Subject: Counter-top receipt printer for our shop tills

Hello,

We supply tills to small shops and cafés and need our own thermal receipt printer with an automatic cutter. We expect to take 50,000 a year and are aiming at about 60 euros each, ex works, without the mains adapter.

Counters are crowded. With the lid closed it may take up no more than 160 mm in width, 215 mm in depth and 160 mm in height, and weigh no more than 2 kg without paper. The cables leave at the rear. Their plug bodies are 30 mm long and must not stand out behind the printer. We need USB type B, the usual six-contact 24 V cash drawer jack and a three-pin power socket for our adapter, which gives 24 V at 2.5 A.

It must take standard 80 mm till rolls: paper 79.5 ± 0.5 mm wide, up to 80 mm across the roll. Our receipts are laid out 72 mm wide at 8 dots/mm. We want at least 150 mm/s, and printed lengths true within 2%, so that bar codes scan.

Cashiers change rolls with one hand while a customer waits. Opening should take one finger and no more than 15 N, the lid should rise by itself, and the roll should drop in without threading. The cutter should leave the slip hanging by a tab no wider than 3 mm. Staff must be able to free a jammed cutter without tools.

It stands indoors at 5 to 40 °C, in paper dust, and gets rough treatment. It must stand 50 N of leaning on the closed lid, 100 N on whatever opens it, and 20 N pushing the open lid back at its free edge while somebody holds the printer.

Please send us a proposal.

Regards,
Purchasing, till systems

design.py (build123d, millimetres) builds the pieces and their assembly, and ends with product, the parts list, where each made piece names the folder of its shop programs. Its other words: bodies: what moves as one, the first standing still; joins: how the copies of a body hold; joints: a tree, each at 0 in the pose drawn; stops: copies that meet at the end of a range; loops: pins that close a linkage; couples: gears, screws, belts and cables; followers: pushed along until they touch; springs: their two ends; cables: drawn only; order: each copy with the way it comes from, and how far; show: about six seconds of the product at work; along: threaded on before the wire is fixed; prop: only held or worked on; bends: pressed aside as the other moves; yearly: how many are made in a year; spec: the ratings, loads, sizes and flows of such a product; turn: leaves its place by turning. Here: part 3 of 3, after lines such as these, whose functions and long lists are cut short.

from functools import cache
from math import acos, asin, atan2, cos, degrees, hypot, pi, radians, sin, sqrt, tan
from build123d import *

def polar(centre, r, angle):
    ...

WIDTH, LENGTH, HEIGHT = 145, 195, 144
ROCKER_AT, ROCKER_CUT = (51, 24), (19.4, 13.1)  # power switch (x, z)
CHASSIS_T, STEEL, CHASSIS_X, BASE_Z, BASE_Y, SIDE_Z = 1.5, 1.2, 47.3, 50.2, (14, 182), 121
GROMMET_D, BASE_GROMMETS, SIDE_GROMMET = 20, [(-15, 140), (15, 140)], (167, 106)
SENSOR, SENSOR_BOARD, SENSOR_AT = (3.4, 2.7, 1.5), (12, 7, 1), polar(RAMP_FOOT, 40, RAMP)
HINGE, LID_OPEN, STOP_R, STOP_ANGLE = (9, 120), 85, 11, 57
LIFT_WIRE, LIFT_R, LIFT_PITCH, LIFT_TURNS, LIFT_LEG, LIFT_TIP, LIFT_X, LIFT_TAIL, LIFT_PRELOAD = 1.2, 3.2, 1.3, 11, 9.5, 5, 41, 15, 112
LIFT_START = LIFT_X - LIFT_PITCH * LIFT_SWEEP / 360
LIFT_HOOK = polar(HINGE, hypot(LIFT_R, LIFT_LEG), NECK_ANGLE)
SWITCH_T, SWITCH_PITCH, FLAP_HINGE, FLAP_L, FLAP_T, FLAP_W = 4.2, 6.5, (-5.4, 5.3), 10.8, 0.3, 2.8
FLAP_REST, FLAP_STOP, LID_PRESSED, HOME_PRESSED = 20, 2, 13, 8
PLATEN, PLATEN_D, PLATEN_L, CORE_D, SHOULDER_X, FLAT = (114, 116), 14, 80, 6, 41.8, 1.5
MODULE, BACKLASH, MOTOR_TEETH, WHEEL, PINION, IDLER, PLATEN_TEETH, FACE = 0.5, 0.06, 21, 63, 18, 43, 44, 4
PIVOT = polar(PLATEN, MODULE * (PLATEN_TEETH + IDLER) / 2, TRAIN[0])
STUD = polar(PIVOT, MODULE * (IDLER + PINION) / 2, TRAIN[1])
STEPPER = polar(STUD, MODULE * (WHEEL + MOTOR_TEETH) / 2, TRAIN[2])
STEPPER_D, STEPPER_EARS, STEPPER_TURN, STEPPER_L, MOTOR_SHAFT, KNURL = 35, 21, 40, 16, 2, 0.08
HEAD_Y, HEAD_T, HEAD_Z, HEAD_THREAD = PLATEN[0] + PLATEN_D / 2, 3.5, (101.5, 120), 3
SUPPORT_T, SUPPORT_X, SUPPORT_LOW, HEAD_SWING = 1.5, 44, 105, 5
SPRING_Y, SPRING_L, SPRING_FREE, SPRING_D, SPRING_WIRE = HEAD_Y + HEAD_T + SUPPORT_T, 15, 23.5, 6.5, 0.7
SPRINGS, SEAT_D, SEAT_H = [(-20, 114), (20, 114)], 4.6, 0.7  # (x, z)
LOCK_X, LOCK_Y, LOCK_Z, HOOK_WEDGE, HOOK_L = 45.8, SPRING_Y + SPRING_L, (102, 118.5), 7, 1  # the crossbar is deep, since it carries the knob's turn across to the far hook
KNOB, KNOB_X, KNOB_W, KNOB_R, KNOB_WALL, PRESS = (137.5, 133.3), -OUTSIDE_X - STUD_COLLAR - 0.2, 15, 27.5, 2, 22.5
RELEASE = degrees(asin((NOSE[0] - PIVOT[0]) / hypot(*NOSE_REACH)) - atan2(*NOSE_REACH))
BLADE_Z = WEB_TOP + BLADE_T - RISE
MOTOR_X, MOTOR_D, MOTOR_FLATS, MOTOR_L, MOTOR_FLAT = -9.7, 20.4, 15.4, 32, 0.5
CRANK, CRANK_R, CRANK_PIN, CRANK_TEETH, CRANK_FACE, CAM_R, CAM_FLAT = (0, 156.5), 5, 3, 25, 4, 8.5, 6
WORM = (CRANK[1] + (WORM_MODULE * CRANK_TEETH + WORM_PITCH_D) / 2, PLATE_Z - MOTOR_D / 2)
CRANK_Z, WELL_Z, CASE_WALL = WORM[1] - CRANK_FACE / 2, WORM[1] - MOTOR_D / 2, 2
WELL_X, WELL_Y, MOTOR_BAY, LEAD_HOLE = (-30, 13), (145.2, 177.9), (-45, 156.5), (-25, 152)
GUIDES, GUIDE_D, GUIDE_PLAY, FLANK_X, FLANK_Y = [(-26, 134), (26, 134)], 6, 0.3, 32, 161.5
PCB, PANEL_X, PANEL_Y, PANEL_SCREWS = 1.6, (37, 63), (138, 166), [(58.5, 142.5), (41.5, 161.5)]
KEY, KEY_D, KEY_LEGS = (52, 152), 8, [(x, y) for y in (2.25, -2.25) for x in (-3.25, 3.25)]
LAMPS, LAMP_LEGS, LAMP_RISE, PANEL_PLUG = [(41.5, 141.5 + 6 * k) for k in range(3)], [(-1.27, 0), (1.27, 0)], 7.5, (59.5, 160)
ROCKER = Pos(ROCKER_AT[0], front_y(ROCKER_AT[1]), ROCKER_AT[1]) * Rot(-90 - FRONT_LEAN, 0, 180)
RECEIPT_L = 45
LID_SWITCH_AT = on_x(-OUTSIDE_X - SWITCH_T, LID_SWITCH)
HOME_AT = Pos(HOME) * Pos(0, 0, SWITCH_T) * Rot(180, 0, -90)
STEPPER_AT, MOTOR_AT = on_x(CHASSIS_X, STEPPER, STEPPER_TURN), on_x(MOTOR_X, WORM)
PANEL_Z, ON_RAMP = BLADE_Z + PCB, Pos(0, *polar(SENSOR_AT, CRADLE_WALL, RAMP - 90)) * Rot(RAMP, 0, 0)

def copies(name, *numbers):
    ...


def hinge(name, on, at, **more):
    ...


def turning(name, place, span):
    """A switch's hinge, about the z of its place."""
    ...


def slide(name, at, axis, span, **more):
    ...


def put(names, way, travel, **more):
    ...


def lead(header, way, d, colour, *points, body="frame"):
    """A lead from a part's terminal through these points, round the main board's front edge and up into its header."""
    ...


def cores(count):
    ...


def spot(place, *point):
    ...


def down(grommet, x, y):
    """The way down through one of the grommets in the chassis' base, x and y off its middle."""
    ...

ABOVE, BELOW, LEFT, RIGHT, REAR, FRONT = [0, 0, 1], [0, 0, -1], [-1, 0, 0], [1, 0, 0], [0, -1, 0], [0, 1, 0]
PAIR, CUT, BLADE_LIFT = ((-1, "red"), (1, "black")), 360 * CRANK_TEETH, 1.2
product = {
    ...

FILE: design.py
    "bodies": {
        "frame": ["Shell-1", "Chassis-1"],
        "lid": ["Lid frame-1", "Lid-1", "Fixed blade-1", "Kick spring-1", "Tappet screw-1", *copies("Lid screw", 6), *copies("Platen bearing", 2)],
        "platen": ["Platen shaft-1", "Platen-1", "Platen gear-1", "E-clip-3", "E-clip-4"],
        "knob": ["Release knob-1"],
        "release": ["Lock arm-1"],
        "head": ["Head support-1", "Thermal head-1", *copies("Head screw", 2)],
        "stepper": ["Stepper shaft-1", "Motor pinion-1"],
        "step gear": ["Step gear-1"],
        "idler": ["Idler gear-1"],
        "worm": ["Cutter shaft-1", "Worm-1", "Jam wheel-1"],
        "crank": ["Crank wheel-1", "Crank pin-1"],
        "blade": ["Moving blade-1"],
        "home switch": ["Home switch lever-1"],
        "lid switch": ["Lid switch lever-1"],
        "feed key": ["Feed button-1", "Feed key-1"],
        "power": ["Rocker-1"],
        "receipt": ["Receipt-1"],
    },

    "joins": [
        *[[name, "Shell-1", "snap"] for name in ("Hinge cover-1", "Cutter cover-1", "Power switch-1")],
        *[[name, "Chassis-1", "snap"] for name in copies("Grommet", 3)],
        *[[name, "Shell-1", "glue"] for name in ("Right trim-1", "Left trim-1", *copies("Foot", 4))],
        ["Paper sensor-1", "Cradle-1", "glue"], ["Home switch-1", "Cutter case-1", "glue"],
        *[[name, "Chassis-1", "press"] for name in copies("Standoff", 4)],  # self-clinching: the sheet flows into a groove under the head
        *[[name, "Main board-1", "solder"] for name in ("USB socket-1", "Drawer jack-1", "Power socket-1")],
        *[[name, "Panel board-1", "solder"] for name in ("Feed switch-1", "Power lamp-1", *copies("Warning lamp", 2))],
        # Contacts, tongue and shield come fitted in their sockets
        *[[name, "Drawer jack-1", "press"] for name in copies("Jack contact", 6)], ["USB tongue-1", "USB socket-1", "press"], ["Power shield-1", "Power socket-1", "press"],
        *[[name, "Chassis-1", "stake"] for name in copies("Gear stud", 2)], ["Platen-1", "Platen shaft-1", "overmould"],
        ["Motor pinion-1", "Stepper shaft-1", "press"], ["Worm-1", "Cutter shaft-1", "press"], ["Jam wheel-1", "Cutter shaft-1", "press"],
        ["Crank axle-1", "Cutter case-1", "press"], ["Crank pin-1", "Crank wheel-1", "press"], ["Feed key-1", "Feed button-1", "press"],
        ["Paper roll-1", "Cradle-1", "rests"],  # it turns in the trough as the paper is drawn off
    ],
    "joints": [
        hinge("lid", "frame", HINGE, range=[0, LID_OPEN], after={"knob": PRESS}, holds_by=["Lock arm-1", "Platen bearing-1"]),
        hinge("knob", "frame", KNOB, axis=LEFT, range=[0, PRESS], holds_by=["Release knob-1", "Lock arm-1"]),
        hinge("release", "frame", PIVOT, range=[0, RELEASE]),  # with the lid open it falls 3 degrees past 0, on to the cutter case, and lifts the knob by 7
        hinge("head", "frame", PIVOT, range=[0, HEAD_SWING], after={"knob": PRESS, "lid": LID_OPEN}),
        hinge("stepper", "frame", STEPPER), hinge("step gear", "frame", STUD), hinge("idler", "frame", PIVOT), hinge("platen", "lid", PLATEN),
        hinge("worm", "frame", WORM),
        {"name": "crank", "type": "hinge", "on": "frame", "moves": "crank", "at": [*CRANK, CRANK_Z], "axis": ABOVE},
        {"name": "blade", "type": "turn-slide", "on": "frame", "moves": "blade", "at": [0, FLANK_Y, BLADE_Z], "axis": REAR, "about": LEFT, "range": {"slide": [0, 2 * CRANK_R], "turn": [0, BLADE_LIFT]}},
        turning("power", ROCKER * Pos(0, 0, 1) * Rot(-90, 0, 0), [0, 20]),
        turning("home switch", HOME_AT * Pos(*FLAP_HINGE, SWITCH_T / 2), [FLAP_STOP - FLAP_REST, 0]),
        turning("lid switch", LID_SWITCH_AT * Pos(*FLAP_HINGE, SWITCH_T / 2), [FLAP_STOP - LID_PRESSED, FLAP_REST - LID_PRESSED]),
        slide("feed key", [*KEY, PANEL_Z], BELOW, [0, 0.25]),
        slide("receipt", [0, HEAD_Y, PLATEN[1]], ABOVE, [0, RECEIPT_L], on="head", comes_out=True),
    ],
    "stops": [{"joint": "lid", "at": LID_OPEN, "between": ["Lid frame-1", "Hinge rod-2"]},
              {"joint": "lid", "at": 0, "between": ["Platen bearing-1", "Chassis-1"]},
              {"joint": "knob", "at": PRESS, "between": ["Release knob-1", "Chassis-1"]},
              {"joint": "release", "at": 0, "between": ["Lock arm-1", "Platen bearing-1"]},
              {"joint": "head", "at": HEAD_SWING, "between": ["Head support-1", "Cradle-1"]}],
    "loops": [{"type": "slot", "between": ["blade", "crank"], "at": [CRANK[0], CRANK[1] + CRANK_R, BLADE_Z], "axis": ABOVE, "along": RIGHT}],
    "couples": [
        {"follows": "step gear", "drive": "stepper", "ratio": -MOTOR_TEETH / WHEEL, "between": ["Step gear-1", "Motor pinion-1"]},
        {"follows": "idler", "drive": "step gear", "ratio": -PINION / IDLER, "between": ["Idler gear-1", "Step gear-1"]},
        {"follows": "platen", "drive": "idler", "ratio": -IDLER / PLATEN_TEETH, "between": ["Platen gear-1", "Idler gear-1"]},
        {"follows": "receipt", "drive": "platen", "friction": True, "between": ["Receipt-1", "Platen-1"]},
        {"follows": "crank", "drive": "worm", "ratio": 1 / CRANK_TEETH, "between": ["Crank wheel-1", "Worm-1"]},
    ],
    "followers": [{"joint": "release", "between": ["Lock arm-1", "Release knob-1"], "toward": -1},
                  {"joint": "blade.turn", "between": ["Moving blade-1", "Fixed blade-1"], "toward": -1},
                  {"joint": "home switch", "between": ["Home switch lever-1", "Crank wheel-1"], "toward": 1},
                  {"joint": "lid switch", "between": ["Lid switch lever-1", "Tappet screw-1"], "toward": 1}],
    "bends": [["Blade spring-1", "Moving blade-1"], ["Kick spring-1", "Chassis-1"]],
    "springs": [*[{"copy": f"Head spring-{k + 1}", "from": ["head", [x, SPRING_Y, z]], "to": ["release", [x, LOCK_Y, z]]} for k, (x, z) in enumerate(SPRINGS)],
                {"copy": "Lift spring-1", "from": ["frame", [LIFT_START, HINGE[0] - LIFT_R, HINGE[1] - LIFT_TAIL]], "to": ["lid", [LIFT_X + LIFT_TIP, *LIFT_HOOK]]}],
    "cables": [
        *[lead("head", 2 * s, 1.2, "white", (2 * s, HEAD_Y + HEAD_T + 4, 103.3), (2 * s, 135, 101), (1.5 * s - 6, 138, 85), *down(0, 0.8 * s, 1.5 * (s % 2)), body="head") for s in cores(13)],
        *[lead("cutter", s + 3, 1, colour, spot(MOTOR_AT, 3 * s, 6.7, -MOTOR_L - 2), (-43.2, 163.5, 125.7 + 1.5 * s), (-41, 158.3, 121 + s), (-32, 158.3, 117 + s), *[(LEAD_HOLE[0] + s, LEAD_HOLE[1] + 1.5, z) for z in (112, 103)], *down(0, s - 2, 4.5)) for s, colour in PAIR],
        *[lead("cutter", s - 3, 1, colour, spot(HOME_AT, 2.54 * (s - 1), -4.5, SWITCH_T / 2), *[(LEAD_HOLE[0] + s, LEAD_HOLE[1] - 1.5, z) for z in (114, 103)], *down(0, s + 2, 4.5)) for s, colour in PAIR],
        *[lead("stepper", 2 * s, 0.9, "yellow", spot(STEPPER_AT, 0, -STEPPER_D / 2 - 3, s - 8), (30 + s, 172, 58), (20 + s, 152, 62), *down(1, s, 3)) for s in cores(4)],
        *[lead("sensor", 2 * s, 0.9, "grey", spot(ON_RAMP, s, 0, -SENSOR_BOARD[2]), (4 + s, 117, 92), (8 + s, 117, 66), *down(1, s, -3)) for s in cores(3)],
        *[lead("panel", 2 * s, 0.7, "grey", (PANEL_X[1] - 1, PANEL_PLUG[1] + s, PANEL_Z + 1.2), (65.5, PANEL_PLUG[1] + s, BLADE_Z), (63, PANEL_PLUG[1] + 3 + s, 113),
               *[(x, SIDE_GROMMET[0] + s, SIDE_GROMMET[1] - 2) for x in (54, 42)], (24 + s, 148, 90), *down(1, s, 0)) for s in cores(6)],
        *[lead("lid", s, 1, colour, spot(LID_SWITCH_AT, 2.54 * (s - 1), -4.5, SWITCH_T / 2), (s - 54, 96, 90), (s - 54, 122, BASE_Z), (s - 42, 132, 38)) for s, colour in PAIR],
        *[lead("switch", s, 1.8, colour, spot(ROCKER, 3.5 - 3.5 * s, 0, -19), (ROCKER_AT[0] - 2 + 3 * s, 155, 28), (ROCKER_AT[0] + s, 142, 31)) for s, colour in PAIR],
    ],
    "order": [
        {"put": ["Chassis-1"]},
        put(copies("Standoff", 4), ABOVE, 25), put("Gear stud-1", RIGHT, 10), put("Gear stud-2", LEFT, 10), put(copies("Grommet", 2), ABOVE, 10), put("Grommet-3", RIGHT, 10),
        {"group": "cradle", "steps": [{"put": ["Cradle-1"]}, put("Paper sensor-1", list(-ON_RAMP.z_axis.direction), 10)]},
        put("@cradle", ABOVE, 100), put(copies("Cradle screw", 4), BELOW, 15),
        put("Paper roll-1", ABOVE, 100),
        {"group": "platen", "steps": [{"put": ["Platen shaft-1"]}, put("Platen-1", LEFT, 100)]},  # the rubber is moulded on the shaft
        {"group": "lid", "steps": [
            {"put": ["Lid frame-1"]}, put(["Fixed blade-1", "Kick spring-1"], ABOVE, 10), put("Lid-1", ABOVE, 20), put([*copies("Lid screw", 6), "Tappet screw-1"], BELOW, 15), put("@platen", BELOW, 30),
            put("Platen bearing-1", RIGHT, 20), put("Platen bearing-2", LEFT, 20), put("Platen gear-1", RIGHT, 10), put(["E-clip-3", "E-clip-4"], FRONT, 10), put("Lift spring-1", LEFT, 10)]},
        # The lift spring's tail is set in the cradle's ledge and wound up as the lid goes in
        {"put": ["Lock arm-1"], "path": [[0, 0, 4], [0, -7.5, 0], [0, 0, 50]]}, put("@lid", ABOVE, 60, aside={"Lock arm-1": [0, -3.4, -3]}), put(copies("Hinge rod", 2), LEFT, 110), put(copies("E-clip", 2), [0, *polar((0, 0), 1, 150)], 10),
        {"group": "head", "steps": [{"put": ["Head support-1"]}, put("Thermal head-1", REAR, 10), put(copies("Head screw", 2), FRONT, 10)]},
        {"put": ["@head"], "path": [[0, 3, 0], [0, 0, 60]]}, put("Pivot rod-1", LEFT, 115), put(copies("Head spring", 2), ABOVE, 40),
        put(["Stepper-1", "Stepper shaft-1"], LEFT, 30), put(copies("Stepper screw", 2), RIGHT, 10),
        put("Motor pinion-1", RIGHT, 10), put("Idler gear-1", RIGHT, 15), put("E-clip-5", ABOVE, 8), put("Step gear-1", RIGHT, 15), put("E-clip-6", ABOVE, 8),
        put(["Lid switch-1", "Lid switch lever-1"], LEFT, 30), put(copies("Switch screw", 2), LEFT, 15),
        put("Right deck-1", RIGHT, 25), put(copies("Deck screw", 3), RIGHT, 25), put("Left deck-1", LEFT, 25), put(copies("Deck screw", 4, 5, 6), LEFT, 25),
        {"group": "cutter motor", "steps": [{"put": ["Cutter motor-1", "Cutter shaft-1"]}, put("Worm-1", RIGHT, 35), put("Jam wheel-1", RIGHT, 10)]},
        {"group": "panel", "steps": [{"put": ["Panel board-1"]}, put(["Feed switch-1", "Feed button-1"], ABOVE, 10), put(["Power lamp-1", *copies("Warning lamp", 2)], ABOVE, 10), put("Feed key-1", ABOVE, 10)]},
        {"group": "cutter", "steps": [
            {"put": ["Cutter case-1"]}, put("Crank axle-1", ABOVE, 25), put("Crank wheel-1", ABOVE, 20), put("Crank pin-1", ABOVE, 15), put("@cutter motor", ABOVE, 30), put(["Home switch-1", "Home switch lever-1"], ABOVE, 15),
            put("Moving blade-1", ABOVE, 10), put("Blade spring-1", ABOVE, 10), put("Cutter plate-1", ABOVE, 10), put(copies("Plate screw", 2), ABOVE, 15),
            put("@panel", ABOVE, 15), put(copies("Panel screw", 2), ABOVE, 15)]},
        {"put": ["@cutter"], "path": [[0, 0, 1], [0, 4, 0], [0, 0, 45]]}, put(copies("Case screw", 2), ABOVE, 15), put("Release knob-1", LEFT, 25), put("E-clip-7", ABOVE, 10),
        put("Port plate-1", BELOW, 15), put(copies("Port screw", 2), BELOW, 50),
        {"group": "main board", "steps": [{"put": ["Main board-1"]}, put(["USB socket-1", "USB tongue-1"], BELOW, 10), put(["Drawer jack-1", *copies("Jack contact", 6)], BELOW, 10),
                                          put(["Power socket-1", "Power shield-1"], BELOW, 10)]},
        put("Shell-1", BELOW, 150), put(copies("Shell screw", 4), BELOW, 55), put(["Power switch-1", "Rocker-1"], list(ROCKER.z_axis.direction), 30),
        {"put": ["@main board"], "path": [[0, 3, 0], [0, 0, -2], [0, 24, 0], [0, 0, -40]]}, put(copies("Board screw", 4), BELOW, 35),
        put("Bottom plate-1", BELOW, 10), put(copies("Bottom screw", 4), BELOW, 15), put(copies("Foot", 4), BELOW, 10),
        put("Hinge cover-1", REAR, 35),
        {"group": "cutter cover", "steps": [{"put": ["Cutter cover-1"]}, put("Tear bar-1", BELOW, 30), put(copies("Tear screw", 2), BELOW, 30)]},
        put("@cutter cover", ABOVE, 40), put("Right trim-1", RIGHT, 10), put("Left trim-1", LEFT, 10), put("Receipt-1", ABOVE, 65),
    ],
    "show": [
        {"move": {"knob": PRESS}, "seconds": 0.3}, {"move": {"lid": LID_OPEN}, "seconds": 1}, {"move": {"lid": 0}, "seconds": 1}, {"move": {"knob": 0}, "seconds": 0.2},
        {"light": True, "seconds": 0.4}, {"move": {"stepper": -RECEIPT_L / 0.125 * 7.5}, "seconds": 2, "steady": True}, {"move": {"worm": CUT}, "seconds": 1.2, "steady": True},
    ],
    "spec": {"size": [WIDTH, LENGTH, HEIGHT], "grams": 1500, "volts": 24, "watts": 60, "loads": [{"on": "Lid-1", "newtons": 50, "way": BELOW}, {"joint": "knob", "newtons": 100}]},
}
